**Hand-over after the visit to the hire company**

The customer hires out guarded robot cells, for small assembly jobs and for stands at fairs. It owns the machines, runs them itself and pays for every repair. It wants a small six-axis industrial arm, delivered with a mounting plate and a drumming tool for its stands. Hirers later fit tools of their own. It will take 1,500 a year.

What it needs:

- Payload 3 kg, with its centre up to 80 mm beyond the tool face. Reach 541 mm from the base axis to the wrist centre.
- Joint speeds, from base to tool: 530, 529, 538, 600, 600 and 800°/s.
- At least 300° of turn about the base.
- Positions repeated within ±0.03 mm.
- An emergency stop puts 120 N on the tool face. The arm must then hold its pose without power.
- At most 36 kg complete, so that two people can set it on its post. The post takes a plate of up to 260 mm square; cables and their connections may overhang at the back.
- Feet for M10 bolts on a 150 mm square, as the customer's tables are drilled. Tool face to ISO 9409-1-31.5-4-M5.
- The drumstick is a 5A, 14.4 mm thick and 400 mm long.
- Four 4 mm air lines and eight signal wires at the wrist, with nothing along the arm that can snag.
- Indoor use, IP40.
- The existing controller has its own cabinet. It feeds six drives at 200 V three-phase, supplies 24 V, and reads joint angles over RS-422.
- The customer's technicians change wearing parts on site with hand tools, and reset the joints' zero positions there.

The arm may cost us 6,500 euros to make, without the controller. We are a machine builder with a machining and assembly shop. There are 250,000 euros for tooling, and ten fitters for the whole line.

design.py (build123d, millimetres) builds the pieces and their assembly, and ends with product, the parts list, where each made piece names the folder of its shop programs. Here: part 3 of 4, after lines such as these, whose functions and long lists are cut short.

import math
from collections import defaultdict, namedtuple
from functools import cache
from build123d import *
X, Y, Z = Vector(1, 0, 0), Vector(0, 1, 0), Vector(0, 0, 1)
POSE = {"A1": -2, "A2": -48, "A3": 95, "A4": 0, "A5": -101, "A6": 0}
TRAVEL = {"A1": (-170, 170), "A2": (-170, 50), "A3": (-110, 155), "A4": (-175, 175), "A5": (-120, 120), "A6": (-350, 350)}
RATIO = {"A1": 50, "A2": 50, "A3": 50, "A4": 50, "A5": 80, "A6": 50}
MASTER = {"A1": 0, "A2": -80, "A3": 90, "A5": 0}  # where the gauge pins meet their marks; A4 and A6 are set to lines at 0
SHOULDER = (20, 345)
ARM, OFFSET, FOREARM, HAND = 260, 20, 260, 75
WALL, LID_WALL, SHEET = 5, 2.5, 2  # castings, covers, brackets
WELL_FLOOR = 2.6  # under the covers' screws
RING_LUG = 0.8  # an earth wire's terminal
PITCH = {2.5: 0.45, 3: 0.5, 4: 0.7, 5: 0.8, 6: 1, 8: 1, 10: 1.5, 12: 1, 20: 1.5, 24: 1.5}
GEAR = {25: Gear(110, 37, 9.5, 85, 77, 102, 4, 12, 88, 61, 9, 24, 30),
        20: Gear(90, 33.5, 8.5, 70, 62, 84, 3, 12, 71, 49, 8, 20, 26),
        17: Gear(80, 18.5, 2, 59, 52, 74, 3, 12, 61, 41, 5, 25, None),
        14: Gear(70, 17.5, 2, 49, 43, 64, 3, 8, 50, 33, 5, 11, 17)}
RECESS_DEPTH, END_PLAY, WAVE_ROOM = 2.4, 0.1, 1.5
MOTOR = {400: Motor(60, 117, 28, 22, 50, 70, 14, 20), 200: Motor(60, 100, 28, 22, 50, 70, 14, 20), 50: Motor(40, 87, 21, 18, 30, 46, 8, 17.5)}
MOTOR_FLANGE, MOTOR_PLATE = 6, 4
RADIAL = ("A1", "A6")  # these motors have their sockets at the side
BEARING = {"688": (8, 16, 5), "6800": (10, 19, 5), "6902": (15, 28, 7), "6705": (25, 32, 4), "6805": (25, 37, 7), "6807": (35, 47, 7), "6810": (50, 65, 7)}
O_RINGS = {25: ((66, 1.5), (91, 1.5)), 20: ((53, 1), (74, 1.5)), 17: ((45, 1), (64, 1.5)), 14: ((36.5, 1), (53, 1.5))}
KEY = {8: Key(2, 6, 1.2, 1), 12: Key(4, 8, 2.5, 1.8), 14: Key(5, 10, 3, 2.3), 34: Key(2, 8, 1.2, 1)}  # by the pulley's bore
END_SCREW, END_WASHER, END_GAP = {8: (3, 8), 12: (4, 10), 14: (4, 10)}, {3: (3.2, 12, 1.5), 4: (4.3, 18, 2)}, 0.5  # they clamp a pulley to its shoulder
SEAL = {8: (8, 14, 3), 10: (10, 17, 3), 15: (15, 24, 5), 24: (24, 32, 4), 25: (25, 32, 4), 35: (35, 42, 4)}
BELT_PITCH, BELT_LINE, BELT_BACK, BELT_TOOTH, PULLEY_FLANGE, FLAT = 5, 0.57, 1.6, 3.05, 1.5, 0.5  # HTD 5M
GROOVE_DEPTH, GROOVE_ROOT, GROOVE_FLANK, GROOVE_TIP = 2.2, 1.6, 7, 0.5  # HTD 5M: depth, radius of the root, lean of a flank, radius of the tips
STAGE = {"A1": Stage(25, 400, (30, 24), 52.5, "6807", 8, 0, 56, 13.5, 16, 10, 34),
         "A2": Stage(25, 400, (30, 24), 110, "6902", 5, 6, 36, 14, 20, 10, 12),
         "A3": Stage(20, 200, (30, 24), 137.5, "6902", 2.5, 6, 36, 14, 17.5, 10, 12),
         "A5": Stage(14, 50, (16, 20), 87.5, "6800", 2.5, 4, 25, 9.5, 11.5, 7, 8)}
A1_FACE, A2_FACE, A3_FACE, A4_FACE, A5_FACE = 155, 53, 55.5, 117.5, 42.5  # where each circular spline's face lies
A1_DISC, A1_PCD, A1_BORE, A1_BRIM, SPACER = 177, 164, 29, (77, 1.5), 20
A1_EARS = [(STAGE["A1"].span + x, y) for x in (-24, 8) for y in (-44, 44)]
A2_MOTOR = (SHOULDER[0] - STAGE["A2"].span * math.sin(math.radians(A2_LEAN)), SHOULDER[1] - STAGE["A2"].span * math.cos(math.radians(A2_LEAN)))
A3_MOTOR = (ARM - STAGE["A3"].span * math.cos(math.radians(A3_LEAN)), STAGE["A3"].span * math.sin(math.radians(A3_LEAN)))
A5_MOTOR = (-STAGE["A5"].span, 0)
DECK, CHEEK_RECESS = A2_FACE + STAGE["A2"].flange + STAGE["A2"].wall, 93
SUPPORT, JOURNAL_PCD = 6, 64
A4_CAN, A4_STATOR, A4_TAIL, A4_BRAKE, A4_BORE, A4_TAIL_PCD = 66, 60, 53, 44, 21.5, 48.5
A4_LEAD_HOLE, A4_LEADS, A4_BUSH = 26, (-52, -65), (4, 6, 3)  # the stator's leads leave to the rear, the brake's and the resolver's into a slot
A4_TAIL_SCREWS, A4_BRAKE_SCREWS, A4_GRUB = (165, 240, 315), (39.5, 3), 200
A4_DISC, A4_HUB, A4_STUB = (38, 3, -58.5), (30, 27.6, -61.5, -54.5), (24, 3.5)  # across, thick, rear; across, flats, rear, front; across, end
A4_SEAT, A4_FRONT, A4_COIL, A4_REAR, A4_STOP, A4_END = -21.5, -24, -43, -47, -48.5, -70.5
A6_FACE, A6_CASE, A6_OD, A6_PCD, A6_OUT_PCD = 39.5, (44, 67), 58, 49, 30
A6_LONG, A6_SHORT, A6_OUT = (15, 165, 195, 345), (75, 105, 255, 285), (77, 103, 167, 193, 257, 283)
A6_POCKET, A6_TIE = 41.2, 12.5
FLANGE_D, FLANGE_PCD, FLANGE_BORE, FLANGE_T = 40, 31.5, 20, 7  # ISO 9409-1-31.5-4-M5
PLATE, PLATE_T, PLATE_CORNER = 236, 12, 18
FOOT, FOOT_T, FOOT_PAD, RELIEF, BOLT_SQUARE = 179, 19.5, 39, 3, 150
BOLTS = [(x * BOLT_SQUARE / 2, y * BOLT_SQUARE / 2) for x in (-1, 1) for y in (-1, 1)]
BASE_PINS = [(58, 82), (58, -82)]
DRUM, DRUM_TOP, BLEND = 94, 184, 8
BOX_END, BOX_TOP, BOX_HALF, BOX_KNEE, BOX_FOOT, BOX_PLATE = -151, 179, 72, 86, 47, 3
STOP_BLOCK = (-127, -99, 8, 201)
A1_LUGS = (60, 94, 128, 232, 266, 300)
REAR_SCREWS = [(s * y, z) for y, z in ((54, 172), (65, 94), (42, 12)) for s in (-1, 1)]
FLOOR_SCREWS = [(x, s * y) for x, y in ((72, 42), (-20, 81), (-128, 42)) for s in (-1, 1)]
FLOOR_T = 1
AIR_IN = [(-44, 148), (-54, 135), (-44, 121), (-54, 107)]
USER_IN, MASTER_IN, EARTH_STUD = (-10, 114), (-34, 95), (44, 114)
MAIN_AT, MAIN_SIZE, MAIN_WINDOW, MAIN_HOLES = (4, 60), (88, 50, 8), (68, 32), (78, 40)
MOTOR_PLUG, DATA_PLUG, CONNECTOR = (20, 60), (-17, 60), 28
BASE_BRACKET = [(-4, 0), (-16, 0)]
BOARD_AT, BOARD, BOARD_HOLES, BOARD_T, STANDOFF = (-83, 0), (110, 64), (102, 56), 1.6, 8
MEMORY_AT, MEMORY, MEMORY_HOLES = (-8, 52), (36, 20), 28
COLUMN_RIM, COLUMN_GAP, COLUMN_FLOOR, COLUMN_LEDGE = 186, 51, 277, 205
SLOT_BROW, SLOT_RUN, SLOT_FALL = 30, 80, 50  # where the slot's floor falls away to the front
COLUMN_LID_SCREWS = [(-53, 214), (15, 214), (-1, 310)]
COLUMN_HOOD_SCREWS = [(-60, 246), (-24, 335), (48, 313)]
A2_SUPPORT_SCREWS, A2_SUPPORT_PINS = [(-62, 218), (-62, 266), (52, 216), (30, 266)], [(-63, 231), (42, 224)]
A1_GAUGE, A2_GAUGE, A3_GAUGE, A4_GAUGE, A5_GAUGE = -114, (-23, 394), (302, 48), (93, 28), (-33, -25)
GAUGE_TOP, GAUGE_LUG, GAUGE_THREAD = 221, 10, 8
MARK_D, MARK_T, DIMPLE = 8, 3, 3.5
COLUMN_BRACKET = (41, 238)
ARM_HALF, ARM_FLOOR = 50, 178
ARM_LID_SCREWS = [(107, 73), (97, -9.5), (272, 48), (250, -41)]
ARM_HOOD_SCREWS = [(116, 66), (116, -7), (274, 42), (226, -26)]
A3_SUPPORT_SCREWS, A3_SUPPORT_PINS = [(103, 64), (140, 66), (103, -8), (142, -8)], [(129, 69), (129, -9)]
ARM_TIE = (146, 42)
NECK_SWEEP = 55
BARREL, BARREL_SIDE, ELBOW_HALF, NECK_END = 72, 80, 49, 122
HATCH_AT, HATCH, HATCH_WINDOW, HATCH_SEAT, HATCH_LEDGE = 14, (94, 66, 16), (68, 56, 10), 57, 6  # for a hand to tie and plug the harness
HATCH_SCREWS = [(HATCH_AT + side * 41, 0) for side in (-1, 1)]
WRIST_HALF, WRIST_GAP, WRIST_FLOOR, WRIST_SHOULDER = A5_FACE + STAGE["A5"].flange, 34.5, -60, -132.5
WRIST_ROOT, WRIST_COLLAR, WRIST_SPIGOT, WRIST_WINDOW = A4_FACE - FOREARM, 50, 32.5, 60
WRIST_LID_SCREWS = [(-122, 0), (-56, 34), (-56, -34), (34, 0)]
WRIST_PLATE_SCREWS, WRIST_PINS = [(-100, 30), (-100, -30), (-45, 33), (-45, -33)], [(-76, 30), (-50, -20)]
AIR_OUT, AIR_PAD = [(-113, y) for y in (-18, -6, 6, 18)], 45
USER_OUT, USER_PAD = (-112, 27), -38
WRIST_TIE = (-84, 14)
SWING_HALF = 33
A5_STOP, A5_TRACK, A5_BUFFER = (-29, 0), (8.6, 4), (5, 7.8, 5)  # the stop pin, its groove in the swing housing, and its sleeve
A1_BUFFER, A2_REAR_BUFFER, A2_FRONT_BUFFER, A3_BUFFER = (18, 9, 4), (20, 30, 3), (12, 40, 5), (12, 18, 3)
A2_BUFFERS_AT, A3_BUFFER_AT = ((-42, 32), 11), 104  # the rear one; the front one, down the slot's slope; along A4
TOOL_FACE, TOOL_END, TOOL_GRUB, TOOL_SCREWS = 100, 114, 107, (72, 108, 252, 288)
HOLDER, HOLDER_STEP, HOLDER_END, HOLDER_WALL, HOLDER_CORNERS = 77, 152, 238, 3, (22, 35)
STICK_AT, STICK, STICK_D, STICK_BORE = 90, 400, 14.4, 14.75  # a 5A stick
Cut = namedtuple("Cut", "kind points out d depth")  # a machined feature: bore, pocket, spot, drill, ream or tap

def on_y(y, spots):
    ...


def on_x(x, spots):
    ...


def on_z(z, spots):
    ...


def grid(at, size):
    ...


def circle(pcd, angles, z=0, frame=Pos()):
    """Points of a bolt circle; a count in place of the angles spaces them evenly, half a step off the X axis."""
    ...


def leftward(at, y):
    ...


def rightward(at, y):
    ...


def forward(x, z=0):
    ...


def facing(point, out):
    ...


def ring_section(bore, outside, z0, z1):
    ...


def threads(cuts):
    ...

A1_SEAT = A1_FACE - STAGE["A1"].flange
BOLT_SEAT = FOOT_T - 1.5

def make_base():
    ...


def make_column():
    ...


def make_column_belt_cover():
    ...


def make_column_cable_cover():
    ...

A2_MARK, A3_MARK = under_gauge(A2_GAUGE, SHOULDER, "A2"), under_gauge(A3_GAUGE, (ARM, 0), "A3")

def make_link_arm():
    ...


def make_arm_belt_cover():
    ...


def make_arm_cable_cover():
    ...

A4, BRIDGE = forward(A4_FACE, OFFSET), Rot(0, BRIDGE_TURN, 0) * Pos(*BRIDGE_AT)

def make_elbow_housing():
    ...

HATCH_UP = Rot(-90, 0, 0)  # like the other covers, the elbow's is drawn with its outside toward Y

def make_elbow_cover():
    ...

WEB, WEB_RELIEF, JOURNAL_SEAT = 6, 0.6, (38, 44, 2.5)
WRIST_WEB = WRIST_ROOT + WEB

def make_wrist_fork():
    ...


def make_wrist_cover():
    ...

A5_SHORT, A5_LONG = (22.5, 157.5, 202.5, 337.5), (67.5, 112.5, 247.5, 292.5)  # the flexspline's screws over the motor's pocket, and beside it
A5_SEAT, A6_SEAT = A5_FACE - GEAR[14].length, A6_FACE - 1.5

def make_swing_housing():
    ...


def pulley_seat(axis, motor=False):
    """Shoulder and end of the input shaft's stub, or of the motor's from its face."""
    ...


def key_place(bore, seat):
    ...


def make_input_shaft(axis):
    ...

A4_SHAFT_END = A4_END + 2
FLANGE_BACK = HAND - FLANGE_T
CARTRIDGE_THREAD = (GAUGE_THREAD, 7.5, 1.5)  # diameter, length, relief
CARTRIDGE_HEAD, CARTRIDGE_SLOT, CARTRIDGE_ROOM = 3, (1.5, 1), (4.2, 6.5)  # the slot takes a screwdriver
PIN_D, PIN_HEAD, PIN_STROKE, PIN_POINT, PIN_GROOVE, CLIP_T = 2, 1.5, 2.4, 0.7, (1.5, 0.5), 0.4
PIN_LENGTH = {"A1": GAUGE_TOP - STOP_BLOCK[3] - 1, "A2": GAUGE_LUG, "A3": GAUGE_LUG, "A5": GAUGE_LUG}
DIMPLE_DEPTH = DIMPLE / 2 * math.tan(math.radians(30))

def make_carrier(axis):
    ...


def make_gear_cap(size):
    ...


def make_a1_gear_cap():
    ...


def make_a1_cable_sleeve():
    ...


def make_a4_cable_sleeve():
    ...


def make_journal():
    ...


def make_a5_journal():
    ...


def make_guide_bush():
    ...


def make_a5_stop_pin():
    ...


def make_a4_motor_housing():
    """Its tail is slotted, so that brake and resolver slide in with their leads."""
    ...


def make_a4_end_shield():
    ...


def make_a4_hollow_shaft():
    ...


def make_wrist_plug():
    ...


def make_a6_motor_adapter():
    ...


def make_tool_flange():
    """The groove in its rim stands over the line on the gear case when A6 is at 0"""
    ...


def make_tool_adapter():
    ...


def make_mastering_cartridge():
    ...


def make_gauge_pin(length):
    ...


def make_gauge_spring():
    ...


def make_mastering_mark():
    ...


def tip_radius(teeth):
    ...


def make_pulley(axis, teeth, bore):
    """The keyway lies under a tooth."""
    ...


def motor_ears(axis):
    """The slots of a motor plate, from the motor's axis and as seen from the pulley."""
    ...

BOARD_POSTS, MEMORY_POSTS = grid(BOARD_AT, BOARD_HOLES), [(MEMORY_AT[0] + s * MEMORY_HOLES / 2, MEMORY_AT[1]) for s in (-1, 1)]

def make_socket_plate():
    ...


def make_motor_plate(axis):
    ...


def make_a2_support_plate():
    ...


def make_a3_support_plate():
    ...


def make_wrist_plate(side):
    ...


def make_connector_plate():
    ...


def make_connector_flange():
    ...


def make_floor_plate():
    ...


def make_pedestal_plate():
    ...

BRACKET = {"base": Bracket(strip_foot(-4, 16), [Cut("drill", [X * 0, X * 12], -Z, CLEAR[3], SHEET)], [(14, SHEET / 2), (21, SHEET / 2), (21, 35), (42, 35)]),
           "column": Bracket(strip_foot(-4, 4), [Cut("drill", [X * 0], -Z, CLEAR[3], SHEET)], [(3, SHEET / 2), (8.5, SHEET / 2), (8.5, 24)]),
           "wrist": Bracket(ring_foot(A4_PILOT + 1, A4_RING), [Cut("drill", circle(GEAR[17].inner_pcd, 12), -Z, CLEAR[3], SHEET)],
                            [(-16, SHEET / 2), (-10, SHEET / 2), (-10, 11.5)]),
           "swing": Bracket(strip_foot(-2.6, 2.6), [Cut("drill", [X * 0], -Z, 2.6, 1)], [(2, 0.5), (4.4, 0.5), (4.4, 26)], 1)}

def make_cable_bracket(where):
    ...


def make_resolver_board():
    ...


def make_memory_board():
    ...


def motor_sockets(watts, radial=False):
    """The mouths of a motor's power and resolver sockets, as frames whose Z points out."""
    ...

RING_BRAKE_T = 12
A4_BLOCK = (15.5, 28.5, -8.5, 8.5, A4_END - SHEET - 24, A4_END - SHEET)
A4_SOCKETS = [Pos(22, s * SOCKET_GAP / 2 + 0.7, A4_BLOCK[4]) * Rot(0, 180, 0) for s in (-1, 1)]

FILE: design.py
def make_buffer(length, width, thickness):
    with BuildPart() as buffer:
        with BuildSketch():
            RectangleRounded(length, width, 2)
        extrude(amount=thickness)
    return buffer.part


def make_a3_buffer():
    """A flat pad, as it lies in the arm's round notch."""
    length, width, thickness = A3_BUFFER
    arc = math.degrees(width / NECK_SWEEP)
    with BuildPart() as buffer:
        revolve(Rot(0, 0, -arc / 2) * ring_section(2 * (NECK_SWEEP - thickness), 2 * NECK_SWEEP, 0, length), Axis.Z, arc)
    return buffer.part


# ================================================================ where everything goes, and in which order
BASE = Pos(0, 0, PLATE_T) * Rot(0, 0, 180)
COL = BASE * Rot(0, 0, -POSE["A1"])
LINK = COL * Pos(SHOULDER[0], 0, SHOULDER[1]) * Rot(0, POSE["A2"], 0)
ELB = LINK * Pos(ARM, 0, 0) * Rot(0, POSE["A3"], 0)
WRIST = ELB * Pos(FOREARM, 0, OFFSET) * Rot(-POSE["A4"], 0, 0)
SWING = WRIST * Rot(0, POSE["A5"], 0)
TOOL = SWING * forward(0) * Rot(0, 0, -POSE["A6"])
AXIS_AT = dict(zip(POSE, (COL * Pos(0, 0, DRUM_TOP), LINK, ELB, ELB * Pos(NECK_END, 0, OFFSET), WRIST, TOOL * Pos(0, 0, FLANGE_BACK))))
FLIP = Rot(180, 0, 0)
LINKS = ["base", "column", "link arm", "elbow", "wrist", "swing", "flange"]
# Each reducer's frame on the link that holds its circular spline, and on the link that holds its flexspline. Z points to the input side, but for A4 and A6 to the output side.
SEATS = {"A1": (BASE * Pos(0, 0, A1_FACE) * FLIP, COL * Pos(0, 0, A1_FACE) * FLIP), "A2": (COL * leftward(SHOULDER, A2_FACE), LINK * leftward((0, 0), A2_FACE)),
         "A3": (LINK * leftward((ARM, 0), A3_FACE), ELB * leftward((0, 0), A3_FACE)), "A4": (WRIST * forward(WRIST_ROOT), ELB * A4),
         "A5": (WRIST * leftward((0, 0), A5_FACE), SWING * leftward((0, 0), A5_FACE)), "A6": (SWING * forward(0), TOOL)}
MOTOR_AT = {"A1": SEATS["A1"][0] * Pos(STAGE["A1"].span, 0, STAGE["A1"].flange + SPACER + MOTOR_PLATE) * FLIP, "A2": COL * leftward(A2_MOTOR, DECK),
            "A3": LINK * leftward(A3_MOTOR, DECK), "A5": WRIST * leftward(A5_MOTOR, WRIST_HALF), "A6": SWING * forward(A6_SEAT) * Rot(0, 0, 90)}
places, bodies, joins, couples, drives = defaultdict(list), defaultdict(list, base=[]), [], [], {}
order, benches, gauges = [], [], {}
Gauge = namedtuple("Gauge", "link place cartridge spring pin clip")


def up(frame, z):
    return frame * Pos(0, 0, z)


def point(frame, *at):
    return list((frame * Pos(*at)).position)


def way(frame, direction=Z):
    return list((frame * Pos(direction)).position - frame.position)


def copy(piece, link, place):
    places[piece].append(place)
    bodies[link].append(f"{piece}-{len(places[piece])}")
    return bodies[link][-1]


def step(copies, frame, direction=Z, travel=60):
    """These copies come along a direction of the frame, onto the group in hand or else onto the robot."""
    steps = benches[-1] if benches else order
    first = not any("put" in s for s in steps)
    steps.append({"put": copies} if first else {"put": copies, "from": way(frame, direction), "travel": travel})
    return copies


def put(piece, link, place, direction=Z, travel=60, **held):
    name, = step([copy(piece, link, place)], place, direction, travel)
    joins.extend([name, other, how] for how, other in held.items())
    return name


def put_all(piece, link, frame, points, out=Z, travel=40, **held):
    names = step([copy(piece, link, frame * facing(p, out)) for p in points], frame, out, travel)
    joins.extend([name, other, how] for name in names for how, other in held.items())
    return names


def screws(d, length, link, frame, points, out=Z, travel=60):
    """Screws and set screws go in with medium thread locker, except in plastic covers and at earth lugs. No join says so"""
    return put_all(f"Screw M{d}x{length}", link, frame, points, out, travel)


def begin_group():
    benches.append([])


def end_group(name):
    order.append({"group": name, "steps": benches.pop()})
    return ["@" + name]


def bearing(number, place, inner_link, outer_link, direction, shaft):
    """Pressed onto its shaft by the inner ring."""
    inner, _ = step([copy(f"Bearing {number} inner", inner_link, place), copy(f"Bearing {number} outer", outer_link, place)], place, direction)
    joins.append([inner, shaft, "press"])


def o_ring(size, which, link, frame):
    bore, cord = O_RINGS[size][which]
    put(f"O ring {bore}x{cord}", link, up(frame, 0.3 * cord - GEAR[size].length if which else -0.3 * cord), -Z if which else Z)


def seal_rim(piece, other):
    """Flange sealant closes this rim of a grease room."""
    joins.append([piece, other, "glue"])


def links_of(axis):
    return LINKS[int(axis[1]) - 1], LINKS[int(axis[1])]


def fit_gauge(axis, link, place):
    """A mastering cartridge with its pin, which a clip holds against the spring."""
    begin_group()
    cartridge, spring = (put(piece, link, at) for piece, at in (("Mastering cartridge", place), ("Gauge spring", up(place, -CARTRIDGE_ROOM[1]))))
    pin = put(f"Gauge pin {PIN_LENGTH[axis]}", f"{axis} gauge pin", place)
    clip = put("E clip 1.5", f"{axis} gauge pin", up(place, -CARTRIDGE_THREAD[1] - CLIP_T), -X, 10, snap=pin)
    step(end_group(f"{axis} cartridge"), place)
    gauges[axis] = Gauge(link, place, cartridge, spring, pin, clip)


def fit_reducer(axis):
    """Builds a reducer with its input shaft, bearings and cap, bolts it into the link that it moves, and closes it with the carrier."""
    stage, gear, (fixed, moving), (on, moves), spins = STAGE[axis], GEAR[STAGE[axis].gear], SEATS[axis], links_of(axis), f"{axis} input"
    bore, _, width = BEARING[stage.bearing]
    back = up(moving, -gear.length)
    begin_group()
    put(f"Lip seal {bore}", on, up(fixed, 0.5 + width), -Z, press=put(f"{axis} gear carrier", on, fixed))
    carried = end_group(f"{axis} carrier")
    begin_group()
    flex, _, cam = step([copy(f"Flexspline {stage.gear}", moves, moving), copy(f"Circular spline {stage.gear}", on, fixed),
                         copy("Hollow wave generator 25" if axis == "A1" else f"Wave generator {stage.gear}", spins, fixed)], fixed)
    if axis == "A1":
        shaft = cam
        bearing(stage.bearing, up(fixed, -gear.cam_width - 1.5 - width), spins, moves, -Z, shaft)
        begin_group()
        cap = put("A1 gear cap", moves, back)
        put("Lip seal 35", moves, up(back, 19.5 - END_PLAY) * FLIP, -Z, press=cap)
        step(end_group("A1 cap"), fixed, -Z)
        put("A1 cable sleeve", moves, back, -Z, 90)
    else:
        shaft = put(f"{axis} input shaft", spins, fixed, -Z, 80)
        # in the flat reducer, button heads keep 1.25 clear of the cap and its bearing
        put_all("Button screw M3x8" if axis == "A5" else "Screw M3x8", spins, fixed, circle(gear.cam_pcd, 4, -gear.cam_width - 3), -Z)
        bearing("688", up(back, 1.5 + END_PLAY), spins, moves, -Z, shaft)
        cap = put(f"{axis} gear cap", moves, back, -Z)
    bearing(stage.bearing, up(fixed, 0.5), spins, on, Z, shaft)
    seal_rim(cap, flex)
    o_ring(stage.gear, 0, on, fixed)
    o_ring(stage.gear, 1, moves, moving)
    step(end_group(f"{axis} reducer"), fixed, Z, 80)
    for length, angles in {25: [(35, gear.count)], 20: [(30, gear.count)], 14: [(20, A5_SHORT), (25, A5_LONG)]}[stage.gear]:
        screws(gear.screw, length, moves, moving, circle(gear.outer_pcd, angles, -gear.step))
    step(carried, fixed)
    couples.append({"follows": spins, "drive": axis, "ratio": -RATIO[axis], "between": [cam, flex], "unit": True})


def servo_motor(axis, watts, direction=Z):
    on, place, radial = links_of(axis)[0], MOTOR_AT[axis], " radial" * (axis in RADIAL)
    parts = step([copy(f"Stator {watts} W" + radial * (watts == 50), on, place), copy(f"Rotor {watts} W" + radial, f"{axis} rotor", place), copy(f"Brake {watts} W", on, place),
                  copy(f"Resolver {watts} W" + radial, on, place)], place, direction)
    drives[axis] = parts
    return parts

def fit_pulley(axis, motor=False):
    """A pulley goes on over its key, and an end screw clamps it to the shoulder; the hollow one is shrunk on."""
    stage, turned_round = STAGE[axis], motor and axis != "A1"
    frame, link, bore = (MOTOR_AT[axis], f"{axis} rotor", MOTOR[stage.motor].shaft) if motor else (SEATS[axis][0], f"{axis} input", stage.bore)
    shoulder, tip = seat = pulley_seat(axis, motor)
    put("Key {}x{}".format(*KEY[bore]), link, frame * key_place(bore, seat), Z, 6)
    place = up(frame, shoulder + stage.width) * FLIP if turned_round else up(frame, shoulder + PULLEY_FLANGE)
    wheel = put(f"Pulley {stage.teeth[motor]} teeth bore {bore}", link, place, -Z if turned_round else Z)
    if bore in END_SCREW:
        d, length = END_SCREW[bore]
        put(f"End washer M{d}", link, up(frame, tip + END_GAP))
        put(f"Button screw M{d}x{length}", link, up(frame, tip + END_GAP + END_WASHER[d][2]))
    else:
        joins.append([wheel, "Hollow wave generator 25-1", "press"])
    return wheel


def fit_belt_drive(axis):
    """Bolts the circular spline down, and adds the motor on its plate, the pulleys and the belt."""
    stage, gear, fixed, on, place = STAGE[axis], GEAR[STAGE[axis].gear], SEATS[axis][0], links_of(axis)[0], MOTOR_AT[axis]
    motor, offset = MOTOR[stage.motor], (fixed.inverse() * place).position
    line = fixed * Rot(0, 0, math.degrees(math.atan2(offset.Y, offset.X)))
    begin_group()
    if axis == "A5":
        put("A5 drive plate", on, WRIST)
        servo_motor(axis, stage.motor, -Z)
        screws(3, 8, on, place, circle(motor.pcd, 4, stage.wall))
    else:
        put(f"{axis} motor plate", on, place)
        servo_motor(axis, stage.motor, -Z)
        screws(4, 10, on, place, circle(motor.pcd, 4, -MOTOR_FLANGE), -Z, 130)
    driver = fit_pulley(axis, motor=True)
    mounted = end_group(f"{axis} motor")
    if axis == "A5":
        step(mounted, fixed, Z, 110)
        screws(3, 10, on, WRIST, on_y(WRIST_HALF + stage.wall, WRIST_PLATE_SCREWS), Y)
    screws(gear.screw, {"A1": 16, "A2": 20, "A3": 14, "A5": 12}[axis], on, fixed, circle(gear.inner_pcd, gear.count, stage.flange + stage.wall))
    driven = fit_pulley(axis)
    if axis == "A1":
        put_all("Spacer", on, fixed, on_z(stage.flange, A1_EARS))
        step(mounted, fixed, X, 120)
        screws(4, 30, on, fixed, on_z(stage.flange + SPACER + MOTOR_PLATE, A1_EARS), Z, 150)
    elif axis != "A5":
        step(mounted, fixed, Z, 160)
        screws(4, 10, on, place, on_z(MOTOR_PLATE, motor_ears(axis)))
    belt = copy(f"{axis} belt", on, up(line, stage.teeth_at + 0.5))
    order.append({"put": [belt], "in_place": "wound"})  # the belt is endless: it is laid on slack, and the motor is then drawn back
    couples.append({"follows": f"{axis} rotor", "drive": f"{axis} input", "between": [driver, driven], "belt": belt})


def belt_span(stage, grow):
    """The ends of a straight span that lies this far outside the tips of both pulleys, and its lean."""
    large, small = (tip_radius(teeth) + grow for teeth in stage.teeth)
    lean = math.asin((large - small) / stage.span)
    normal = Vector(math.sin(lean), math.cos(lean))
    return normal * large, X * stage.span + normal * small, math.degrees(lean)


def make_belt(axis):
    """An HTD 5M belt; its teeth are drawn on the free spans only"""
    stage = STAGE[axis]
    free = stage.span - 2 * math.sqrt(2 * tip_radius(max(stage.teeth)) * GROOVE_DEPTH) - 6
    with BuildPart() as belt:
        with BuildSketch():
            for grow, mode in ((BELT_BACK, Mode.ADD), (0.02, Mode.SUBTRACT)):
                start, end, _ = belt_span(stage, grow)
                with BuildLine():
                    span = Line(start, end)
                    TangentArc(end, (end.X, -end.Y), tangent=span % 1)
                    Line((end.X, -end.Y), (start.X, -start.Y))
                    TangentArc(start, (start.X, -start.Y), tangent=-(span % 0))
                make_face(mode=mode)
            start, end, lean = belt_span(stage, -0.5)
            middle = (start + end) / 2
            with Locations(*(Pos(middle.X, side * middle.Y) * Rot(0, 0, -side * lean) for side in (1, -1))):
                with GridLocations(BELT_PITCH, 0, int(free / BELT_PITCH) + 1, 1):
                    Circle(BELT_TOOTH / 2)
        extrude(amount=stage.width - 1)
    return belt.part


def support_seat(number, link, frame, half):
    """A support bearing floats: its outer ring slides in an H7 bore, against a wave washer."""
    seat = frame * rightward((0, 0), BEARING[number][2] - half)
    put(f"Wave washer {BEARING[number][1]}", link, up(seat, -WAVE_ROOM))
    return seat


def fit_support(axis, frame, at, half, casting, seat, fixings, pins):
    """Closes a fork on the right: the bearing on the plate's hollow journal slides into its seat."""
    (on, moves), face = links_of(axis), frame * rightward(at, -half - SUPPORT)
    put_all("Dowel 4x10", on, frame, on_y(5 - half, pins), -Y, press=casting)
    begin_group()
    put(f"{axis} support plate", on, frame)
    journal = put("Journal", on, face)
    screws(3, 8, on, face, circle(JOURNAL_PCD, 4, 3))
    bearing("6810", seat, on, moves, -Z, journal)
    step(end_group(f"{axis} support"), face)
    screws(4, 12, on, frame, on_y(-half - SUPPORT, fixings), -Y)


def fit_a4_drive():
    """The hollow A4 motor is built on its shaft, and goes into the neck with its reducer."""
    output, fixed = SEATS["A4"]
    begin_group()
    shaft = put("A4 hollow shaft", "A4 rotor", fixed)
    rotor = put("A4 rotor", "A4 rotor", up(fixed, A4_COIL + 2), glue=shaft)
    bearing("6705", up(fixed, A4_REAR), "A4 rotor", "elbow", -Z, shaft)
    bearing("6805", up(fixed, A4_FRONT), "A4 rotor", "elbow", Z, shaft)
    spindle = end_group("A4 spindle")
    begin_group()
    shield = put("A4 end shield", "elbow", fixed)
    put("Lip seal 25", "elbow", up(fixed, A4_FRONT + 7), -Z, press=shield)
    sealed = end_group("A4 shield")
    begin_group()
    holder = put("A4 socket plate", "elbow", fixed)
    put("Guide bush", "elbow", fixed, press=holder)
    guide = end_group("A4 guide")
    begin_group()
    can = put("A4 motor housing", "elbow", fixed)
    put("Lead bush", "elbow", fixed * Pos(A4_LEAD_HOLE, 0, A4_COIL - A4_BUSH[2]), glue=can)
    step([copy("A4 brake", "elbow", up(fixed, A4_STOP - RING_BRAKE_T)), copy("A4 brake disc", "A4 rotor", up(fixed, A4_DISC[2]))], fixed, -Z)
    screws(2.5, 6, "elbow", fixed, circle(*A4_BRAKE_SCREWS, A4_COIL - 2.8))
    stator = put("A4 stator", "elbow", up(fixed, A4_COIL), glue=can)
    step(spindle, fixed, Z, 80)
    step(sealed, fixed)
    put("A4 brake hub", "A4 rotor", up(fixed, A4_HUB[2]), -Z, glue=shaft)
    _, core = step([copy("A4 resolver", "elbow", up(fixed, A4_END)), copy("A4 resolver rotor", "A4 rotor", up(fixed, A4_SHAFT_END))], fixed, -Z)
    put("Set screw M3x4", "elbow", fixed * Rot(0, 0, A4_GRUB) * forward(A4_BRAKE / 2 + 4, A4_END + 5), Z, 20)
    step(guide, fixed, -Z)
    *plain, earthed = circle(A4_TAIL_PCD, A4_TAIL_SCREWS, A4_END - SHEET)
    screws(2.5, 6, "elbow", fixed, [*plain, earthed - Z * RING_LUG], -Z)
    put("A4 socket block", "elbow", fixed, -Z, glue=holder)
    bore, cord = O_RINGS[17][1]
    put(f"O ring {bore}x{cord}", "elbow", up(fixed, 0.3 * cord - GEAR[17].length))
    flex, spline, cam = step([copy("Flexspline 17", "elbow", fixed), copy("Circular spline 17", "wrist", output), copy("Wave generator 17", "A4 rotor", fixed)], fixed)
    o_ring(17, 0, "wrist", output)
    step(end_group("A4 drive"), fixed, Z, 150)
    screws(3, 25, "elbow", fixed, circle(GEAR[17].outer_pcd, 12, -GEAR[17].step))
    joins.extend([[core, shaft, "glue"], [cam, shaft, "glue"]])  # flats carry their torque; the retaining compound takes up the play
    seal_rim(shield, flex)
    couples.append({"follows": "A4 rotor", "drive": "A4", "ratio": RATIO["A4"] + 1, "between": [cam, spline], "unit": True})
    drives["A4"] = [stator, rotor]


def fit_a6_drive():
    fixed, output = SEATS["A6"]
    begin_group()
    adapter = put("A6 motor adapter", "swing", fixed)
    put("Lip seal 8", "swing", up(fixed, A6_CASE[0] + 1.5) * FLIP, -Z, press=adapter)
    rotor = servo_motor("A6", 50, -Z)[1]
    screws(3, 8, "swing", fixed, circle(MOTOR[50].pcd, 4, A6_CASE[0] - 3.2))
    case, flex, cam = step([copy("A6 gear case", "swing", fixed), copy("A6 flexspline", "flange", output), copy("A6 wave generator", "A6 rotor", up(MOTOR_AT["A6"], -A6_SEAT))], fixed)
    screws(3, 25, "swing", fixed, circle(A6_PCD, A6_SHORT, A6_CASE[1] - 3))
    step(end_group("A6 drive"), fixed, Z, 110)
    screws(3, 35, "swing", fixed, circle(A6_PCD, A6_LONG, A6_CASE[1] - 3))
    put("Tool flange", "flange", output)
    screws(3, 8, "flange", output, circle(A6_OUT_PCD, A6_OUT, HAND - 3.5))
    joins.append([cam, rotor, "glue"])
    seal_rim(case, adapter)
    couples.append({"follows": "A6 rotor", "drive": "A6", "ratio": -RATIO["A6"], "between": [cam, flex], "unit": True})


def build_column_and_base():
    casting = put("Rotating column", "column", COL)
    fit_gauge("A1", "column", COL * Pos(A1_GAUGE, 0, GAUGE_TOP))
    fit_gauge("A2", "column", COL * leftward(A2_GAUGE, COLUMN_GAP + GAUGE_LUG))
    put("A2 rear buffer", "column", COL * Pos(*A2_BUFFERS_AT[0], COLUMN_FLOOR), glue=casting)
    slope = COL * Pos(SLOT_BROW, 0, COLUMN_FLOOR) * Rot(0, math.degrees(math.atan2(SLOT_FALL, SLOT_RUN)), 0)
    put("A2 front buffer", "column", slope * Pos(A2_BUFFERS_AT[1], 0, 0), glue=casting)
    fit_reducer("A1")
    fit_belt_drive("A1")
    begin_group()
    base = put("Base", "base", BASE)
    put("Mastering mark", "base", BASE * Pos(A1_GAUGE, 0, STOP_BLOCK[3]), glue=base)
    for side, turn in ((1, leftward), (-1, rightward)):
        put("A1 stop buffer", "base", BASE * turn((STOP_BLOCK[0] + 11, STOP_BLOCK[3] - 5.5), side * STOP_BLOCK[2]), glue=base)
    step(end_group("base"), BASE, -Z, 220)
    screws(5, 20, "base", BASE, circle(A1_PCD, A1_LUGS, A1_SEAT - 12), -Z, 170)


def build_link_arm():
    begin_group()
    casting = put("Link arm", "link arm", LINK)
    fit_gauge("A3", "link arm", LINK * leftward(A3_GAUGE, ARM_HALF + GAUGE_LUG))
    put("Mastering mark", "link arm", LINK * leftward(A2_MARK, ARM_HALF), glue=casting)
    for angle, turn in zip(TRAVEL["A3"], (180, 0)):
        put("A3 stop buffer", "link arm", LINK * Pos(ARM, 0, 0) * Rot(0, angle, 0) * forward(A3_BUFFER_AT, OFFSET) * Rot(0, 0, turn), -X, glue=casting)
    fit_reducer("A2")
    seat = support_seat("6810", "link arm", LINK, ARM_HALF)
    step(end_group("link arm"), COL, -Y, 180)
    fit_belt_drive("A2")
    fit_support("A2", COL, SHOULDER, COLUMN_GAP, "Rotating column-1", seat, A2_SUPPORT_SCREWS, A2_SUPPORT_PINS)
    foot = COL * rightward(COLUMN_BRACKET, -COLUMN_GAP - SUPPORT - SHEET)
    put("Column cable bracket", "column", foot * Rot(0, 180, 0), -Z)
    screws(3, 6, "column", foot, [Z * 0])


def build_elbow():
    begin_group()
    casting = put("Elbow housing", "elbow", ELB)
    put_all("Mastering mark", "elbow", ELB, on_y(ELBOW_HALF, [A3_MARK, A4_GAUGE]), Y, glue=casting)
    fit_a4_drive()
    fit_reducer("A3")
    seat = support_seat("6810", "elbow", ELB, ELBOW_HALF)
    step(end_group("elbow"), LINK, -Y, 150)
    fit_belt_drive("A3")
    fit_support("A3", LINK, (ARM, 0), ARM_HALF, "Link arm-1", seat, A3_SUPPORT_SCREWS, A3_SUPPORT_PINS)


def build_wrist():
    root, web = SEATS["A4"][0], WRIST * forward(WRIST_WEB + SHEET)
    begin_group()
    fork = put("Wrist fork", "wrist", WRIST)
    put(f"Lip seal {A4_STUB[0]}", "wrist", up(root, WEB_RELIEF), -Z, press=fork)
    step(end_group("fork"), WRIST, X)
    put("A4 cable sleeve", "wrist", root, Z, 280)
    put("Wrist cable bracket", "wrist", web * Rot(0, 0, -90), Z, 200)
    screws(3, 16, "wrist", web, circle(GEAR[17].inner_pcd, 12, SHEET), Z, 200)
    put_all("Air fitting", "wrist", WRIST, on_z(AIR_PAD, AIR_OUT))
    for piece in ("Signal socket", "Socket cap"):
        put_all(piece, "wrist", WRIST, on_z(USER_PAD, [USER_OUT]), -Z)
    put("Wrist plug", "wrist", WRIST * forward(WRIST_FLOOR), Z, 120, snap=fork)
    begin_group()
    put("Mastering mark", "swing", SWING * leftward(A5_GAUGE, SWING_HALF), glue=put("Swing housing", "swing", SWING))
    fit_a6_drive()
    seat = support_seat("6805", "swing", SWING, SWING_HALF)
    step(end_group("swing"), WRIST, X, 120)
    foot = SWING * rightward((A6_TIE, 0), -MOTOR[50].side / 2) * Rot(0, 0, 180)
    put("Swing cable bracket", "swing", foot)
    screws(2.5, 6, "swing", foot, [Z * BRACKET["swing"].sheet])
    begin_group()
    bearing("6805", seat, "wrist", "swing", -Z, put("A5 journal", "wrist", WRIST * rightward((0, 0), -WRIST_HALF)))
    step(end_group("A5 journal"), WRIST, -Y)
    begin_group()
    pin = put("A5 stop pin", "wrist", WRIST * rightward(A5_STOP, -WRIST_HALF))
    put("A5 stop buffer", "wrist", WRIST * leftward(A5_STOP, -WRIST_GAP), glue=pin)
    step(end_group("A5 stop"), WRIST, -Y)
    fit_reducer("A5")
    for side in (1, -1):
        put_all("Dowel 4x8", "wrist", WRIST, on_y(side * (WRIST_HALF - 4.5), WRIST_PINS), Y * side, press=fork)
    fit_belt_drive("A5")
    fit_gauge("A5", "wrist", WRIST * leftward(A5_GAUGE, SWING_HALF + 1 + GAUGE_LUG))
    put("A5 support plate", "wrist", WRIST, -Y)
    screws(3, 10, "wrist", WRIST, on_y(-WRIST_HALF - STAGE["A5"].wall, WRIST_PLATE_SCREWS), -Y)


def build_electrics():
    under, face = RELIEF - FLOOR_T, BOX_END - BOX_PLATE
    begin_group()
    floor = put("Floor plate", "base", BASE)
    put_all("Standoff", "base", BASE, on_z(under, BOARD_POSTS + MEMORY_POSTS), press=floor)
    put("Resolver board", "base", BASE * Pos(*BOARD_AT, under + STANDOFF))
    put("Memory board", "base", BASE * Pos(*MEMORY_AT, under + STANDOFF))
    put_all("Button screw M3x6", "base", BASE, on_z(under + STANDOFF + BOARD_T, BOARD_POSTS + MEMORY_POSTS))
    put("Base cable bracket", "base", BASE * Pos(*BASE_BRACKET[0], RELIEF) * Rot(0, 0, 180))
    put_all("Button screw M3x8", "base", BASE, on_z(under, BASE_BRACKET), -Z)
    put_all("Lock nut M3", "base", BASE, on_z(RELIEF + SHEET, BASE_BRACKET))
    step(end_group("floor"), BASE, -Z)
    put_all("Button screw M3x6", "base", BASE, on_z(under, FLOOR_SCREWS), -Z)
    begin_group()
    put("Connector plate", "base", BASE)
    put("Connector flange", "base", BASE, -X)
    screws(3, 12, "base", BASE, on_x(face - MAIN_SIZE[2], grid(MAIN_AT, MAIN_HOLES)), -X)
    put_all("Motor connector", "base", BASE, on_x(face - MAIN_SIZE[2], [MOTOR_PLUG]), -X)
    put_all("Data connector", "base", BASE, on_x(face - MAIN_SIZE[2], [DATA_PLUG]), -X)
    put_all("Earth stud", "base", BASE, on_x(BOX_END + 2 * RING_LUG, [EARTH_STUD]), X)
    put_all("Nut M4", "base", BASE, on_x(face, [EARTH_STUD]), -X)
    for spot in on_x(face, AIR_IN):
        put_all("Air plug", "base", BASE, [spot], -X, press=put_all("Air fitting", "base", BASE, [spot], -X)[0])
    for piece in ("Signal socket", "Socket cap"):
        put_all(piece, "base", BASE, on_x(face, [USER_IN, MASTER_IN]), -X)
    for d, spots in ((8, AIR_IN), (12, [USER_IN, MASTER_IN])):
        put_all(f"Panel nut M{d}", "base", BASE, on_x(BOX_END, spots), X)
    step(end_group("connectors"), BASE, -X)
    put_all("Button screw M3x8", "base", BASE, on_x(face, REAR_SCREWS), -X)


def close_covers():
    for piece, link, frame, spots, y, side, length in (
            ("Column belt cover", "column", COL, COLUMN_LID_SCREWS, DECK, 1, 8), ("Column cable cover", "column", COL, COLUMN_HOOD_SCREWS, COLUMN_GAP + SUPPORT, -1, 8),
            ("Arm belt cover", "link arm", LINK, ARM_LID_SCREWS, DECK, 1, 8), ("Arm cable cover", "link arm", LINK, ARM_HOOD_SCREWS, ARM_HALF + SUPPORT, -1, 8),
            ("Elbow cover", "elbow", ELB * HATCH_UP.inverse(), HATCH_SCREWS, HATCH_SEAT, 1, 8),
            *(("Wrist cover", "wrist", frame, WRIST_LID_SCREWS, WRIST_HALF + STAGE["A5"].wall, 1, 6) for frame in (WRIST, WRIST * FLIP))):
        put(piece, link, frame, Y * side)
        screws(3, length, link, frame, on_y(side * (y + WELL_FLOOR), spots), Y * side)


def mount_and_tool():
    begin_group()
    put_all("Dowel 6x16", "base", BASE, on_z(-9, BASE_PINS), press=put("Pedestal plate", "base", BASE))
    step(end_group("pedestal"), BASE, -Z)
    for spot in on_z(BOLT_SEAT, BOLTS):
        order.append({"put": [copy("Screw M10x30", "base", BASE * Pos(spot))], "path": [way(BASE, Z * 32), way(BASE, Y * spot.Y)]})
    begin_group()
    put("Dowel 5x10", "flange", TOOL * Pos(FLANGE_PCD / 2, 0, HAND - 4), -Z, press=put("Tool adapter", "flange", TOOL))
    step(end_group("tool adapter"), TOOL)
    screws(5, 25, "flange", TOOL, circle(FLANGE_PCD, 4, HAND + 19))
    put("Stick holder", "flange", TOOL)
    for spot in circle(HOLDER - 1, TOOL_SCREWS, TOOL_GRUB):
        put_all("Button screw M3x8", "flange", TOOL, [spot], Vector(spot.X, spot.Y).normalized(), 20)
    put("Stick holder lid", "flange", TOOL, glue="Stick holder-1")
    put("Drumstick", "flange", up(TOOL, STICK_AT), Z, 170)
    put_all("Set screw M5x25", "flange", TOOL, [Vector(0, STICK_D / 2 + 25, TOOL_GRUB)], Y)


# ================================================================ harnesses
PHASE = {"A1": ("AWG22", 2.6), "A2": ("AWG22", 2.6), "A3": ("AWG24", 1.5), "A4": ("AWG26", 0.9), "A5": ("AWG26", 0.6), "A6": ("AWG26", 0.6)}
RESOLVER_CABLE, HOSE, EARTH_WIRE = 2.6, 4, "AWG20 PTFE flex green-yellow"  # 0.06 ohm from the stud to A6
COLOURS = ["white", "brown", "green", "yellow", "grey", "pink", "blue", "red"]
PLATE_FACE, FLANGE_FACE = BOX_END - BOX_PLATE, BOX_END - BOX_PLATE - MAIN_SIZE[2]


def end(on, by, frame, **more):
    return {"on": on, "by": by, "at": list(frame.position), "out": way(frame), "row": way(frame, X), **more}


def round_end(on, by, frame, *rings, **more):
    """Wires that stand in rings of (count, pitch circle)."""
    spots = [p for count, pcd in rings for p in circle(pcd, count, 0, frame)]
    return end(on, by, frame, pins={str(n): list(p) for n, p in enumerate(spots, 1)}, **more)


def tie(on, frame, at, along, **more):
    return {"tie": on, "at": point(frame, *at), "along": way(frame, along), **more}


def rear_wall(x, spot):
    return BASE * Pos(x, *spot) * Rot(0, 90, 0)


def motor_leads(axis):
    size, amps = PHASE[axis]
    return [*((f"{axis} {phase}", f"{size} PTFE flex {colour}", amps) for phase, colour in zip("UVW", ("brown", "black", "grey"))),
            ("PE", EARTH_WIRE, 0), (f"{axis} BRAKE+", "AWG26 PTFE flex red", 0.3), (f"{axis} BRAKE-", "AWG26 PTFE flex blue", 0.3)]


def resolver_nets(n):
    return ["EXC_A", "EXC_B", f"SIN{n}_P", f"SIN{n}_N", f"COS{n}_P", f"COS{n}_N"]


# The arm's harness is crimped and tested on the bench. These plug pairs part it from the connector plate and from the wrist's socket.
PAIRS = {"X30 power": ("Mini-Fit 2x9", BASE * forward(-102, 94) * Pos(0, 18, 0) * Rot(0, 0, 90)), "X30 brakes": ("Micro-Fit 2x6", BASE * forward(-106, 74) * Pos(0, 24, 0) * Rot(0, 0, 90)),
         "X76": ("PicoBlade 8", BASE * forward(-100, 112) * Pos(0, -10, 0) * Rot(0, 0, 90)), "X41": ("PicoBlade 8", WRIST * leftward((-116, -18), 2))}


def pair_end(name, in_arm, **more):
    by, frame = PAIRS[name]
    return {"by": by, "at": list(frame.position), "out": way(frame, Z if in_arm else -Z), "row": way(frame, X), "body": "wrist" if name == "X41" else "base",
            "mates": f"{name[:3]} lead.{name}" if in_arm else f"Arm.{name}", **more}


def motor_pins(n):
    """Where the phases, the earth and the brake of motor n come from."""
    return [*(f"X30 power.{3 * n - k}" for k in (2, 1, 0)), "star.1", *(f"X30 brakes.{2 * n - k}" for k in (1, 0))]


def earth_lug(level, out):
    return {"on": "Earth stud-1", "by": "ring M4", "at": point(BASE, BOX_END + level * RING_LUG, *EARTH_STUD), "out": way(BASE, out), "row": way(BASE, X)}


def user_wires(start, finish):
    return [[f"USER{n}", f"{start}.{n}", f"{finish}.{n}", f"AWG28 flex {colour}", 0.5] for n, colour in enumerate(COLOURS, 1)]


def socket_leads():
    """The motor cable comes in through its gland, and its cores end in crimped plugs; the M12 sockets come with their leads."""
    cores = [(net, pin, *lead) for n, axis in enumerate(POSE, 1) for pin, (net, *lead) in zip(motor_pins(n), motor_leads(axis)) if net != "PE"]
    yield {"name": "X30 lead", "after": "@connectors", "runs": [["X30", 58, "X30 power"], ["X30", 42, "X30 brakes"], ["X30", 70, "earth"]],
           "ends": {"X30": round_end("Motor connector-1", "lead", rear_wall(FLANGE_FACE + 14, MOTOR_PLUG), (15, 15), (10, 10), (5, 5), (1, 0)), "earth": earth_lug(0, -Z),
                    **{name: pair_end(name, False, fitted_in_place=True) for name in ("X30 power", "X30 brakes")}},
           "wires": [[net, f"X30.{n}", *rest] for n, (net, *rest) in enumerate([*cores, ("PE", "earth.1", "1.5 mm2 green-yellow")], 1)]}
    for name, socket, frame, after, length in (("X76", "Signal socket-2", rear_wall(PLATE_FACE + 8, USER_IN), "@connectors", 50),
                                               ("X41", "Signal socket-1", WRIST * Pos(*USER_OUT, USER_PAD + 8), "Signal socket-1", 45)):
        yield {"name": f"{name} lead", "after": after, "runs": [["socket", length, name]], "wires": user_wires("socket", name),
               "ends": {"socket": round_end(socket, "lead", frame, (7, 4), (1, 0)), name: pair_end(name, False, fitted_in_place=True)}}


def arm_harness():
    """Drawn through the arm while the wrist is still empty and the elbow open. The leads of A6 pass the A5 support plate and journal before these are fitted."""
    in_wrist, in_swing, in_base, in_box = ({"after": last} for last in ("A5 support plate-1", "Swing cable bracket-1", "@floor", "@connectors"))
    ends = {**{name: pair_end(name, True, **({} if name == "X41" else in_box)) for name in PAIRS}, "earth": earth_lug(1, Z),
            "star": {"by": "splice", "at": point(BASE, -100, 40, 125), "along": way(BASE, Vector(1, 0, -1).normalized())}}
    wires = [["PE", "earth.1", "star.1", "1.5 mm2 green-yellow"], *user_wires("X76", "X41")]
    cables = []
    for n, axis in enumerate(POSE, 1):
        on = "A4 socket block-1" if axis == "A4" else drives[axis][0 if axis == "A6" else 3]
        frame = MOTOR_AT.get(axis, SEATS[axis][1])
        power, signal = A4_SOCKETS if axis == "A4" else motor_sockets(STAGE[axis].motor if axis in STAGE else 50, axis in RADIAL)
        when = {"A5": in_wrist, "A6": {"after": "@swing"}}.get(axis, {})
        ends |= {f"XM{n}": end(on, "Micro-Fit 2x3", frame * power, **when), f"XP{n}": end(on, "JST GH 7", frame * signal, **when),
                 f"J{n}": {"board": "Resolver board-1", "ref": f"J{n}", "keyed": "numbered sleeves", **in_base}}
        wires += [[net, source, f"XM{n}.{pin}", *lead] for pin, (source, (net, *lead)) in enumerate(zip(motor_pins(n), motor_leads(axis)), 1)]
        cables.append({"kind": "6x0.05 screened torsion-rated robot cable, twisted pairs", "d": RESOLVER_CABLE, "from": f"J{n}", "to": f"XP{n}",
                       "cores": [*([net, str(pin), str(pin), COLOURS[pin - 1], 0.03] for pin, net in enumerate(resolver_nets(n), 1)), ["GND", "7", "7", "bare", 0]]})  # the screen's drain wire
    for n, (inlet, outlet) in enumerate(zip(AIR_IN, AIR_OUT), 1):
        ends |= {f"in{n}": end(f"Air fitting-{n + 4}", "fitting", rear_wall(PLATE_FACE + 9, inlet)),
                 f"out{n}": end(f"Air fitting-{n}", "fitting", WRIST * Pos(*outlet, AIR_PAD - 9) * FLIP)}
        cables.append({"kind": "PU hose", "d": HOSE, "from": f"in{n}", "to": f"out{n}"})
    holds = {"base": tie("Base cable bracket-1", BASE, (-41, 0, 47.5), X, **in_base), "column": tie("Column cable bracket-1", COL, (24.5, -39.5, COLUMN_BRACKET[1]), Y),
             "arm": tie("A3 support plate-1", LINK, (ARM_TIE[0], -63, ARM_TIE[1]), X), "elbow": tie("Elbow housing-1", ELB * BRIDGE, (10, 0, 0), Z),
             "wrist": tie("Wrist cable bracket-1", WRIST, (-128.5, 2.5, 0), X), "fork": tie("A5 support plate-1", WRIST, (WRIST_TIE[0], -51.5, WRIST_TIE[1]), X, **in_wrist),
             "swing": tie("Swing cable bracket-1", SWING, (4.7, -41, 0), Y, **in_swing)}
    runs = [["X30 power", 90, "base"], ["X30 brakes", 85, "base"], ["earth", 65, "star", 120, "base"], ["X76", 100, "base"],
            *([f"in{n}", length, "base"] for n, length in enumerate((195, 190, 180, 175), 1)),
            *([f"J{n}", 72 if n % 2 else 84, "base"] for n in range(1, 7)),
            ["base", 75, "XM1"], ["base", 80, "XP1"],
            {"via": ["base", 345, point(BASE, 0, 0, 100), point(BASE, 0, 0, 130), point(COL, 0, 0, 185), "column"], "cover": "braid"},
            *(["column", 90, point(COL, 2, -78, 242), plug] for plug in ("XM2", "XP2")),
            ["column", 320, point(COL, 18, -74, 290), point(LINK, 0, -50, 0), point(LINK, 35, -18, 5), point(LINK, 95, -46, 34), "arm"],
            *(["arm", 115, point(LINK, 170, -66, 26), point(LINK, 150, -68, 6), plug] for plug in ("XM3", "XP3")),
            ["arm", 245, point(LINK, 220, -78, 14), point(ELB, 0, -50, 0), point(ELB, 10, -22, -22), point(ELB, -4, -12, -46), "elbow"],
            *(["elbow", 90, point(ELB, -46, -4, -8), point(ELB, -24, 0, 2), plug] for plug in ("XM4", "XP4")),
            ["elbow", 296, point(ELB, -54, -10, 0), point(ELB, -30, -6, 30), point(ELB, 4, 0, 24), point(ELB, 32, 0, OFFSET), point(ELB, 110, 0, OFFSET), "wrist"],
            *(["wrist", length, f"out{n}"] for n, length in enumerate((54, 49, 49, 50), 1)),
            ["wrist", 28, "X41"],
            *(["wrist", 110, point(WRIST, -113, -40, -15), point(WRIST, -102, -60, -8), plug] for plug in ("XM5", "XP5")),
            ["wrist", 85, point(WRIST, -112, -25, 10), "fork"],
            ["fork", 106, point(WRIST, -45, -58, 0), point(WRIST, -16, -62, -6), "swing"], ["swing", 18, "XM6"], ["swing", 17, "XP6"]]
    return {"name": "Arm", "after": "Signal socket-1", "ends": ends, "holds": holds, "runs": runs, "wires": wires, "cables": cables}


def board_harnesses():
    for name, ref, far, nets, length in (
            ("X31", "J7", round_end("Data connector-1", "solder", rear_wall(FLANGE_FACE + 14, DATA_PLUG), (6, 8)), ["+24V", "GND", "TX_P", "TX_N", "RX_P", "RX_N"], 90),
            ("X32", "J8", round_end("Signal socket-3", "solder", rear_wall(PLATE_FACE + 8, MASTER_IN), (4, 6)), ["+5V", "GND", "GAUGE_A", "GAUGE_B"], 115),
            ("Memory", "J9", {"board": "Memory board-1", "ref": "J1"}, ["+3V3", "GND", "SCL", "SDA"], 70)):
        yield {"name": f"{name} lead", "after": "@floor", "ends": {ref: {"board": "Resolver board-1", "ref": ref}, name: far},
               "runs": [{"via": [ref, length, name], "cover": "twisted"}],
               "wires": [[net, f"{ref}.{pin}", f"{name}.{pin}", f"AWG26 flex {COLOURS[pin - 1]}", 0.2] for pin, net in enumerate(nets, 1)]}


def a4_leads():
    """The leads of the built-in motor, brake and resolver leave their housing below, and end in the socket block."""
    frame, sockets, power = SEATS["A4"][1], "A4 socket block-1", motor_leads("A4")
    signals = [(net, f"AWG28 flex {colour}", 0.03) for net, colour in zip(resolver_nets(4), COLOURS)]
    units = (("stator", Pos(A4_LEAD_HOLE, 0, A4_COIL) * FLIP, power[:4], 60), ("brake", forward(A4_BRAKE / 2, A4_LEADS[0]), power[4:], 45),
             ("resolver", forward(A4_BRAKE / 2, A4_LEADS[1]), signals, 25))
    for k, (name, root, leads, length) in enumerate(units):
        yield {"name": f"A4 {name} leads", "after": sockets, "runs": [{"via": [name, length, "block"], "cover": "sleeve"}],
               "ends": {name: round_end(f"A4 {name}-1", "lead", frame * root, (len(leads), 1.7)),
                        "block": round_end(sockets, "solder", frame * forward(A4_BLOCK[1], A4_BLOCK[4] + 4 + 7 * k), (len(leads), 4), fitted_in_place=True)},
               "wires": [[net, f"{name}.{pin}", f"block.{pin}", *lead] for pin, (net, *lead) in enumerate(leads, 1)]}
    lug = frame * Rot(0, 0, A4_TAIL_SCREWS[-1]) * Pos(A4_TAIL_PCD / 2, 0, A4_END - SHEET)
    yield {"name": "Elbow earth lead", "after": sockets, "runs": [["lug", 45, "block"]], "wires": [["PE", "block.1", "lug.1", EARTH_WIRE]],
           "ends": {"lug": {"on": "Screw M2.5x6-6", "by": "ring M2.5", "at": list(lug.position), "out": way(lug, X), "row": way(lug, -Z)},
                    "block": end(sockets, "solder", frame * Pos(24, A4_BLOCK[2], A4_BLOCK[4] + 5) * Rot(90, 0, 0), fitted_in_place=True)}}


def controller_cables():
    """The motor and data cables hang from their connectors in one thick sleeve."""
    ends = {name: end(f"{name} connector-1", "mould", rear_wall(FLANGE_FACE - CONNECTOR, spot) * FLIP) for name, spot in (("Motor", MOTOR_PLUG), ("Data", DATA_PLUG))}
    return {"name": "Controller cables", "ends": {**ends, "cabinet": {"by": "open", "at": point(BASE, -268, 8, -110), "out": way(BASE)}},
            "holds": {"sleeve": {"at": point(BASE, -249, 8, 27), "along": way(BASE, Vector(-0.5, 0, -0.87))}},
            "runs": [["Motor", 72, "sleeve"], ["Data", 77, "sleeve"], {"via": ["sleeve", 140, "cabinet"], "cover": "sleeve"}],
            "cables": [{"kind": "motor cable", "d": 20, "from": "Motor", "to": "cabinet"}, {"kind": "control cable", "d": 10, "from": "Data", "to": "cabinet"}]}


# ================================================================ the product
WHITE, IVORY, SILVER = "#ece8dc paint", "#ece8dc plastic", "#96948f paint"
REDUCER = {size: f"strain wave reducer, size {size}, {RATIO[axis]}:1, {kind} hat type with crossed roller bearing"
           for size, axis, kind in ((25, "A2", "heavy-duty"), (20, "A3", "heavy-duty"), (17, "A4", "25 mm D-bore to order, flat"), (14, "A5", "flat"))}
CUP_REDUCER = f"strain wave reducer, size 14, {RATIO['A6']}:1, flat cup type with crossed roller bearing"
SERVO = {watts: f"AC servo motor 200 V {watts} W, {torque} N m, up to {rpm} rpm, with 24 V holding brake and resolver"
         for watts, torque, rpm in ((400, 1.27, 6000), (200, 0.64, 6000), (50, 0.16, 7000))}
FRAMELESS = "frameless servo motor 60 x 18, potted, 200 V 100 W, 0.32 N m"
RING_BRAKE, RING_RESOLVER = "spring-applied hollow holding brake 24 V 5 W, 0.35 N m", "hollow-shaft resolver 44 x 25"

def made(folder, material, finish, tapped=()):
    return {"folder": folder, "material": material, "finish": finish, **({"threads": tapped} if tapped else {})}


def unit(name, finish, grams, tapped=(), material="steel"):
    return {"bought": name, "finish": finish, "material": material, "grams": grams, **({"threads": tapped} if tapped else {})}


def male(d, length, relief=0):
    return [{"male": True, "d": d, "pitch": PITCH[d], "from": [0, 0, -relief], "to": [0, 0, -length]}]


def cap_thread(outside):
    return [{"male": outside, "d": 12, "pitch": PITCH[12], "from": [0, 0, 5], "to": [0, 0, 12]}]


def panel_nut(d):
    return unit(f"panel nut M{d}x1", "nickel", round(d * d / 70, 1), threads([Cut("tap", [Z * 3], Z, d, 3)]), "brass")


def belt(axis):
    stage = STAGE[axis]
    length = round(2 * stage.span + sum(stage.teeth) * BELT_PITCH / 2)
    return unit(f"toothed belt HTD {length}-5M-{stage.width - 1}", "black rubber", round(length * stage.width / 280), material="rubber CR")


def lip_seal(shaft):
    return unit("radial shaft seal {} x {} x {}".format(*SEAL[shaft]), "black rubber", 1 + shaft // 12, material="rubber NBR")


def wave_washer(d):
    return {**unit(f"wave spring washer for a {d} mm bearing", "blackened steel", round(d / 72, 1), material="spring steel"), "flexible": True}


def buffer(size):
    return unit("self-adhesive polyurethane buffer {} x {} x {}".format(*size), "#96948f plastic", round(math.prod(size) / 830, 1), material="TPU")


def parallel_key(bore):
    side, length = KEY[bore][:2]
    return unit(f"parallel key DIN 6885 A {side} x {side} x {length}", "steel", round(side * side * length / 140, 1))


def end_washer(d):
    return unit("shaft end washer {} x {} x {}".format(*END_WASHER[d]), "zinc steel", round(END_WASHER[d][1] ** 2 * END_WASHER[d][2] / 175, 1))


def fasteners():
    norms = {"Screw": "ISO4762", "Button screw": "ISO7380", "Set screw": "ISO4026", "Dowel": "ISO2338", "Nut": "ISO4032", "Lock nut": "ISO10511", "E clip": "DIN6799"}
    bright = dict.fromkeys(("Screw M10x30", "Screw M3x12", "Button screw M3x8"), {"finish": "zinc steel"})
    return {name: {"bought": f"{norms[kind]} {size}", **bright.get(name, {})} for name in places for kind, _, size in [name.rpartition(" ")] if kind in norms}


def hinges():
    for axis, (fixed, _) in SEATS.items():
        on, moves = links_of(axis)
        along = way(fixed, -Z if axis in ("A4", "A6") else Z)
        yield {"name": axis, "type": "hinge", "on": on, "moves": moves, "at": list(AXIS_AT[axis].position), "axis": along, "range": [end - POSE[axis] for end in TRAVEL[axis]]}
        if axis in STAGE:
            yield {"name": f"{axis} input", "type": "hinge", "on": on, "moves": f"{axis} input", "at": list(fixed.position), "axis": along}
        yield {"name": f"{axis} rotor", "type": "hinge", "on": on, "moves": f"{axis} rotor", "at": list(MOTOR_AT.get(axis, fixed).position), "axis": along}


def gauge_slides():
    """With its axis at the mastering angle, a pin goes 1 mm to its mark, and on until its point sits in the dimple."""
    reach = 1 + DIMPLE_DEPTH * (1 - (PIN_D - 2 * PIN_POINT) / DIMPLE)
    return [{"name": f"{axis} gauge pin", "type": "slide", "on": gauge.link, "moves": f"{axis} gauge pin", "at": point(gauge.place, 0, 0, -1), "axis": way(gauge.place, -Z),
             "range": [0, round(reach, 2)], "after": {axis: MASTER[axis] - POSE[axis]}} for axis, gauge in gauges.items()]


def copies(name, piece):
    return [place * piece for place in places[name]]


if __name__ == "__main__":
    build_column_and_base()
    build_link_arm()
    build_elbow()
    build_wrist()
    build_electrics()
    close_covers()
    mount_and_tool()
    assembly = Compound(children=[
        *copies("Pedestal plate", make_pedestal_plate()),  # Pedestal plate
        *copies("Base", make_base()),  # Base
        *copies("Rotating column", make_column()),  # Rotating column
        *copies("Link arm", make_link_arm()),  # Link arm
        *copies("Elbow housing", make_elbow_housing()),  # Elbow housing
        *copies("Wrist fork", make_wrist_fork()),  # Wrist fork
        *copies("Swing housing", make_swing_housing()),  # Swing housing
        *copies("Column belt cover", make_column_belt_cover()),  # Column belt cover
        *copies("Column cable cover", make_column_cable_cover()),  # Column cable cover
        *copies("Arm belt cover", make_arm_belt_cover()),  # Arm belt cover
        *copies("Arm cable cover", make_arm_cable_cover()),  # Arm cable cover
        *copies("Wrist cover", make_wrist_cover()),  # Wrist cover
        *copies("Elbow cover", make_elbow_cover()),  # Elbow cover
        *copies("Connector plate", make_connector_plate()),  # Connector plate
        *copies("Connector flange", make_connector_flange()),  # Connector flange
        *copies("Floor plate", make_floor_plate()),  # Floor plate
        *copies("A1 gear carrier", make_carrier("A1")),  # A1 gear carrier
        *copies("A2 gear carrier", make_carrier("A2")),  # A2 gear carrier
        *copies("A3 gear carrier", make_carrier("A3")),  # A3 gear carrier
        *copies("A5 gear carrier", make_carrier("A5")),  # A5 gear carrier
        *copies("A1 gear cap", make_a1_gear_cap()),  # A1 gear cap
        *copies("A2 gear cap", make_gear_cap(25)),  # A2 gear cap
        *copies("A3 gear cap", make_gear_cap(20)),  # A3 gear cap
        *copies("A5 gear cap", make_gear_cap(14)),  # A5 gear cap
        *copies("A2 input shaft", make_input_shaft("A2")),  # A2 input shaft
        *copies("A3 input shaft", make_input_shaft("A3")),  # A3 input shaft
        *copies("A5 input shaft", make_input_shaft("A5")),  # A5 input shaft
        *copies("Pulley 30 teeth bore 34", make_pulley("A1", 30, 34)),  # Pulley 30 teeth bore 34
        *copies("Pulley 30 teeth bore 12", make_pulley("A2", 30, 12)),  # Pulley 30 teeth bore 12
        *copies("Pulley 24 teeth bore 14", make_pulley("A2", 24, 14)),  # Pulley 24 teeth bore 14
        *copies("Pulley 20 teeth bore 8", make_pulley("A5", 20, 8)),  # Pulley 20 teeth bore 8
        *copies("Pulley 16 teeth bore 8", make_pulley("A5", 16, 8)),  # Pulley 16 teeth bore 8
        *copies("A1 motor plate", make_motor_plate("A1")),  # A1 motor plate
        *copies("A2 motor plate", make_motor_plate("A2")),  # A2 motor plate
        *copies("A3 motor plate", make_motor_plate("A3")),  # A3 motor plate
        *copies("A2 support plate", make_a2_support_plate()),  # A2 support plate
        *copies("A3 support plate", make_a3_support_plate()),  # A3 support plate
        *copies("A5 drive plate", make_wrist_plate(1)),  # A5 drive plate
        *copies("A5 support plate", make_wrist_plate(-1)),  # A5 support plate
        *copies("Journal", make_journal()),  # Journal
        *copies("A5 journal", make_a5_journal()),  # A5 journal
        *copies("A5 stop pin", make_a5_stop_pin()),  # A5 stop pin
        *copies("A1 cable sleeve", make_a1_cable_sleeve()),  # A1 cable sleeve
        *copies("A4 cable sleeve", make_a4_cable_sleeve()),  # A4 cable sleeve
        *copies("Guide bush", make_guide_bush()),  # Guide bush
        *copies("Wrist plug", make_wrist_plug()),  # Wrist plug
        *copies("A4 motor housing", make_a4_motor_housing()),  # A4 motor housing
        *copies("A4 end shield", make_a4_end_shield()),  # A4 end shield
        *copies("A4 hollow shaft", make_a4_hollow_shaft()),  # A4 hollow shaft
        *copies("A6 motor adapter", make_a6_motor_adapter()),  # A6 motor adapter
        *copies("Tool flange", make_tool_flange()),  # Tool flange
        *copies("Base cable bracket", make_cable_bracket("base")),  # Base cable bracket
        *copies("Column cable bracket", make_cable_bracket("column")),  # Column cable bracket
        *copies("Wrist cable bracket", make_cable_bracket("wrist")),  # Wrist cable bracket
        *copies("Swing cable bracket", make_cable_bracket("swing")),  # Swing cable bracket
        *copies("A4 socket plate", make_socket_plate()),  # A4 socket plate
        *copies("Mastering cartridge", make_mastering_cartridge()),  # Mastering cartridge
        *copies("Gauge pin 10", make_gauge_pin(PIN_LENGTH["A2"])),  # Gauge pin 10
        *copies("Gauge pin 19", make_gauge_pin(PIN_LENGTH["A1"])),  # Gauge pin 19
        *copies("Gauge spring", make_gauge_spring()),  # Gauge spring
        *copies("Mastering mark", make_mastering_mark()),  # Mastering mark
        *copies("Resolver board", make_resolver_board()),  # Resolver board
        *copies("Memory board", make_memory_board()),  # Memory board
        *copies("Tool adapter", make_tool_adapter()),  # Tool adapter
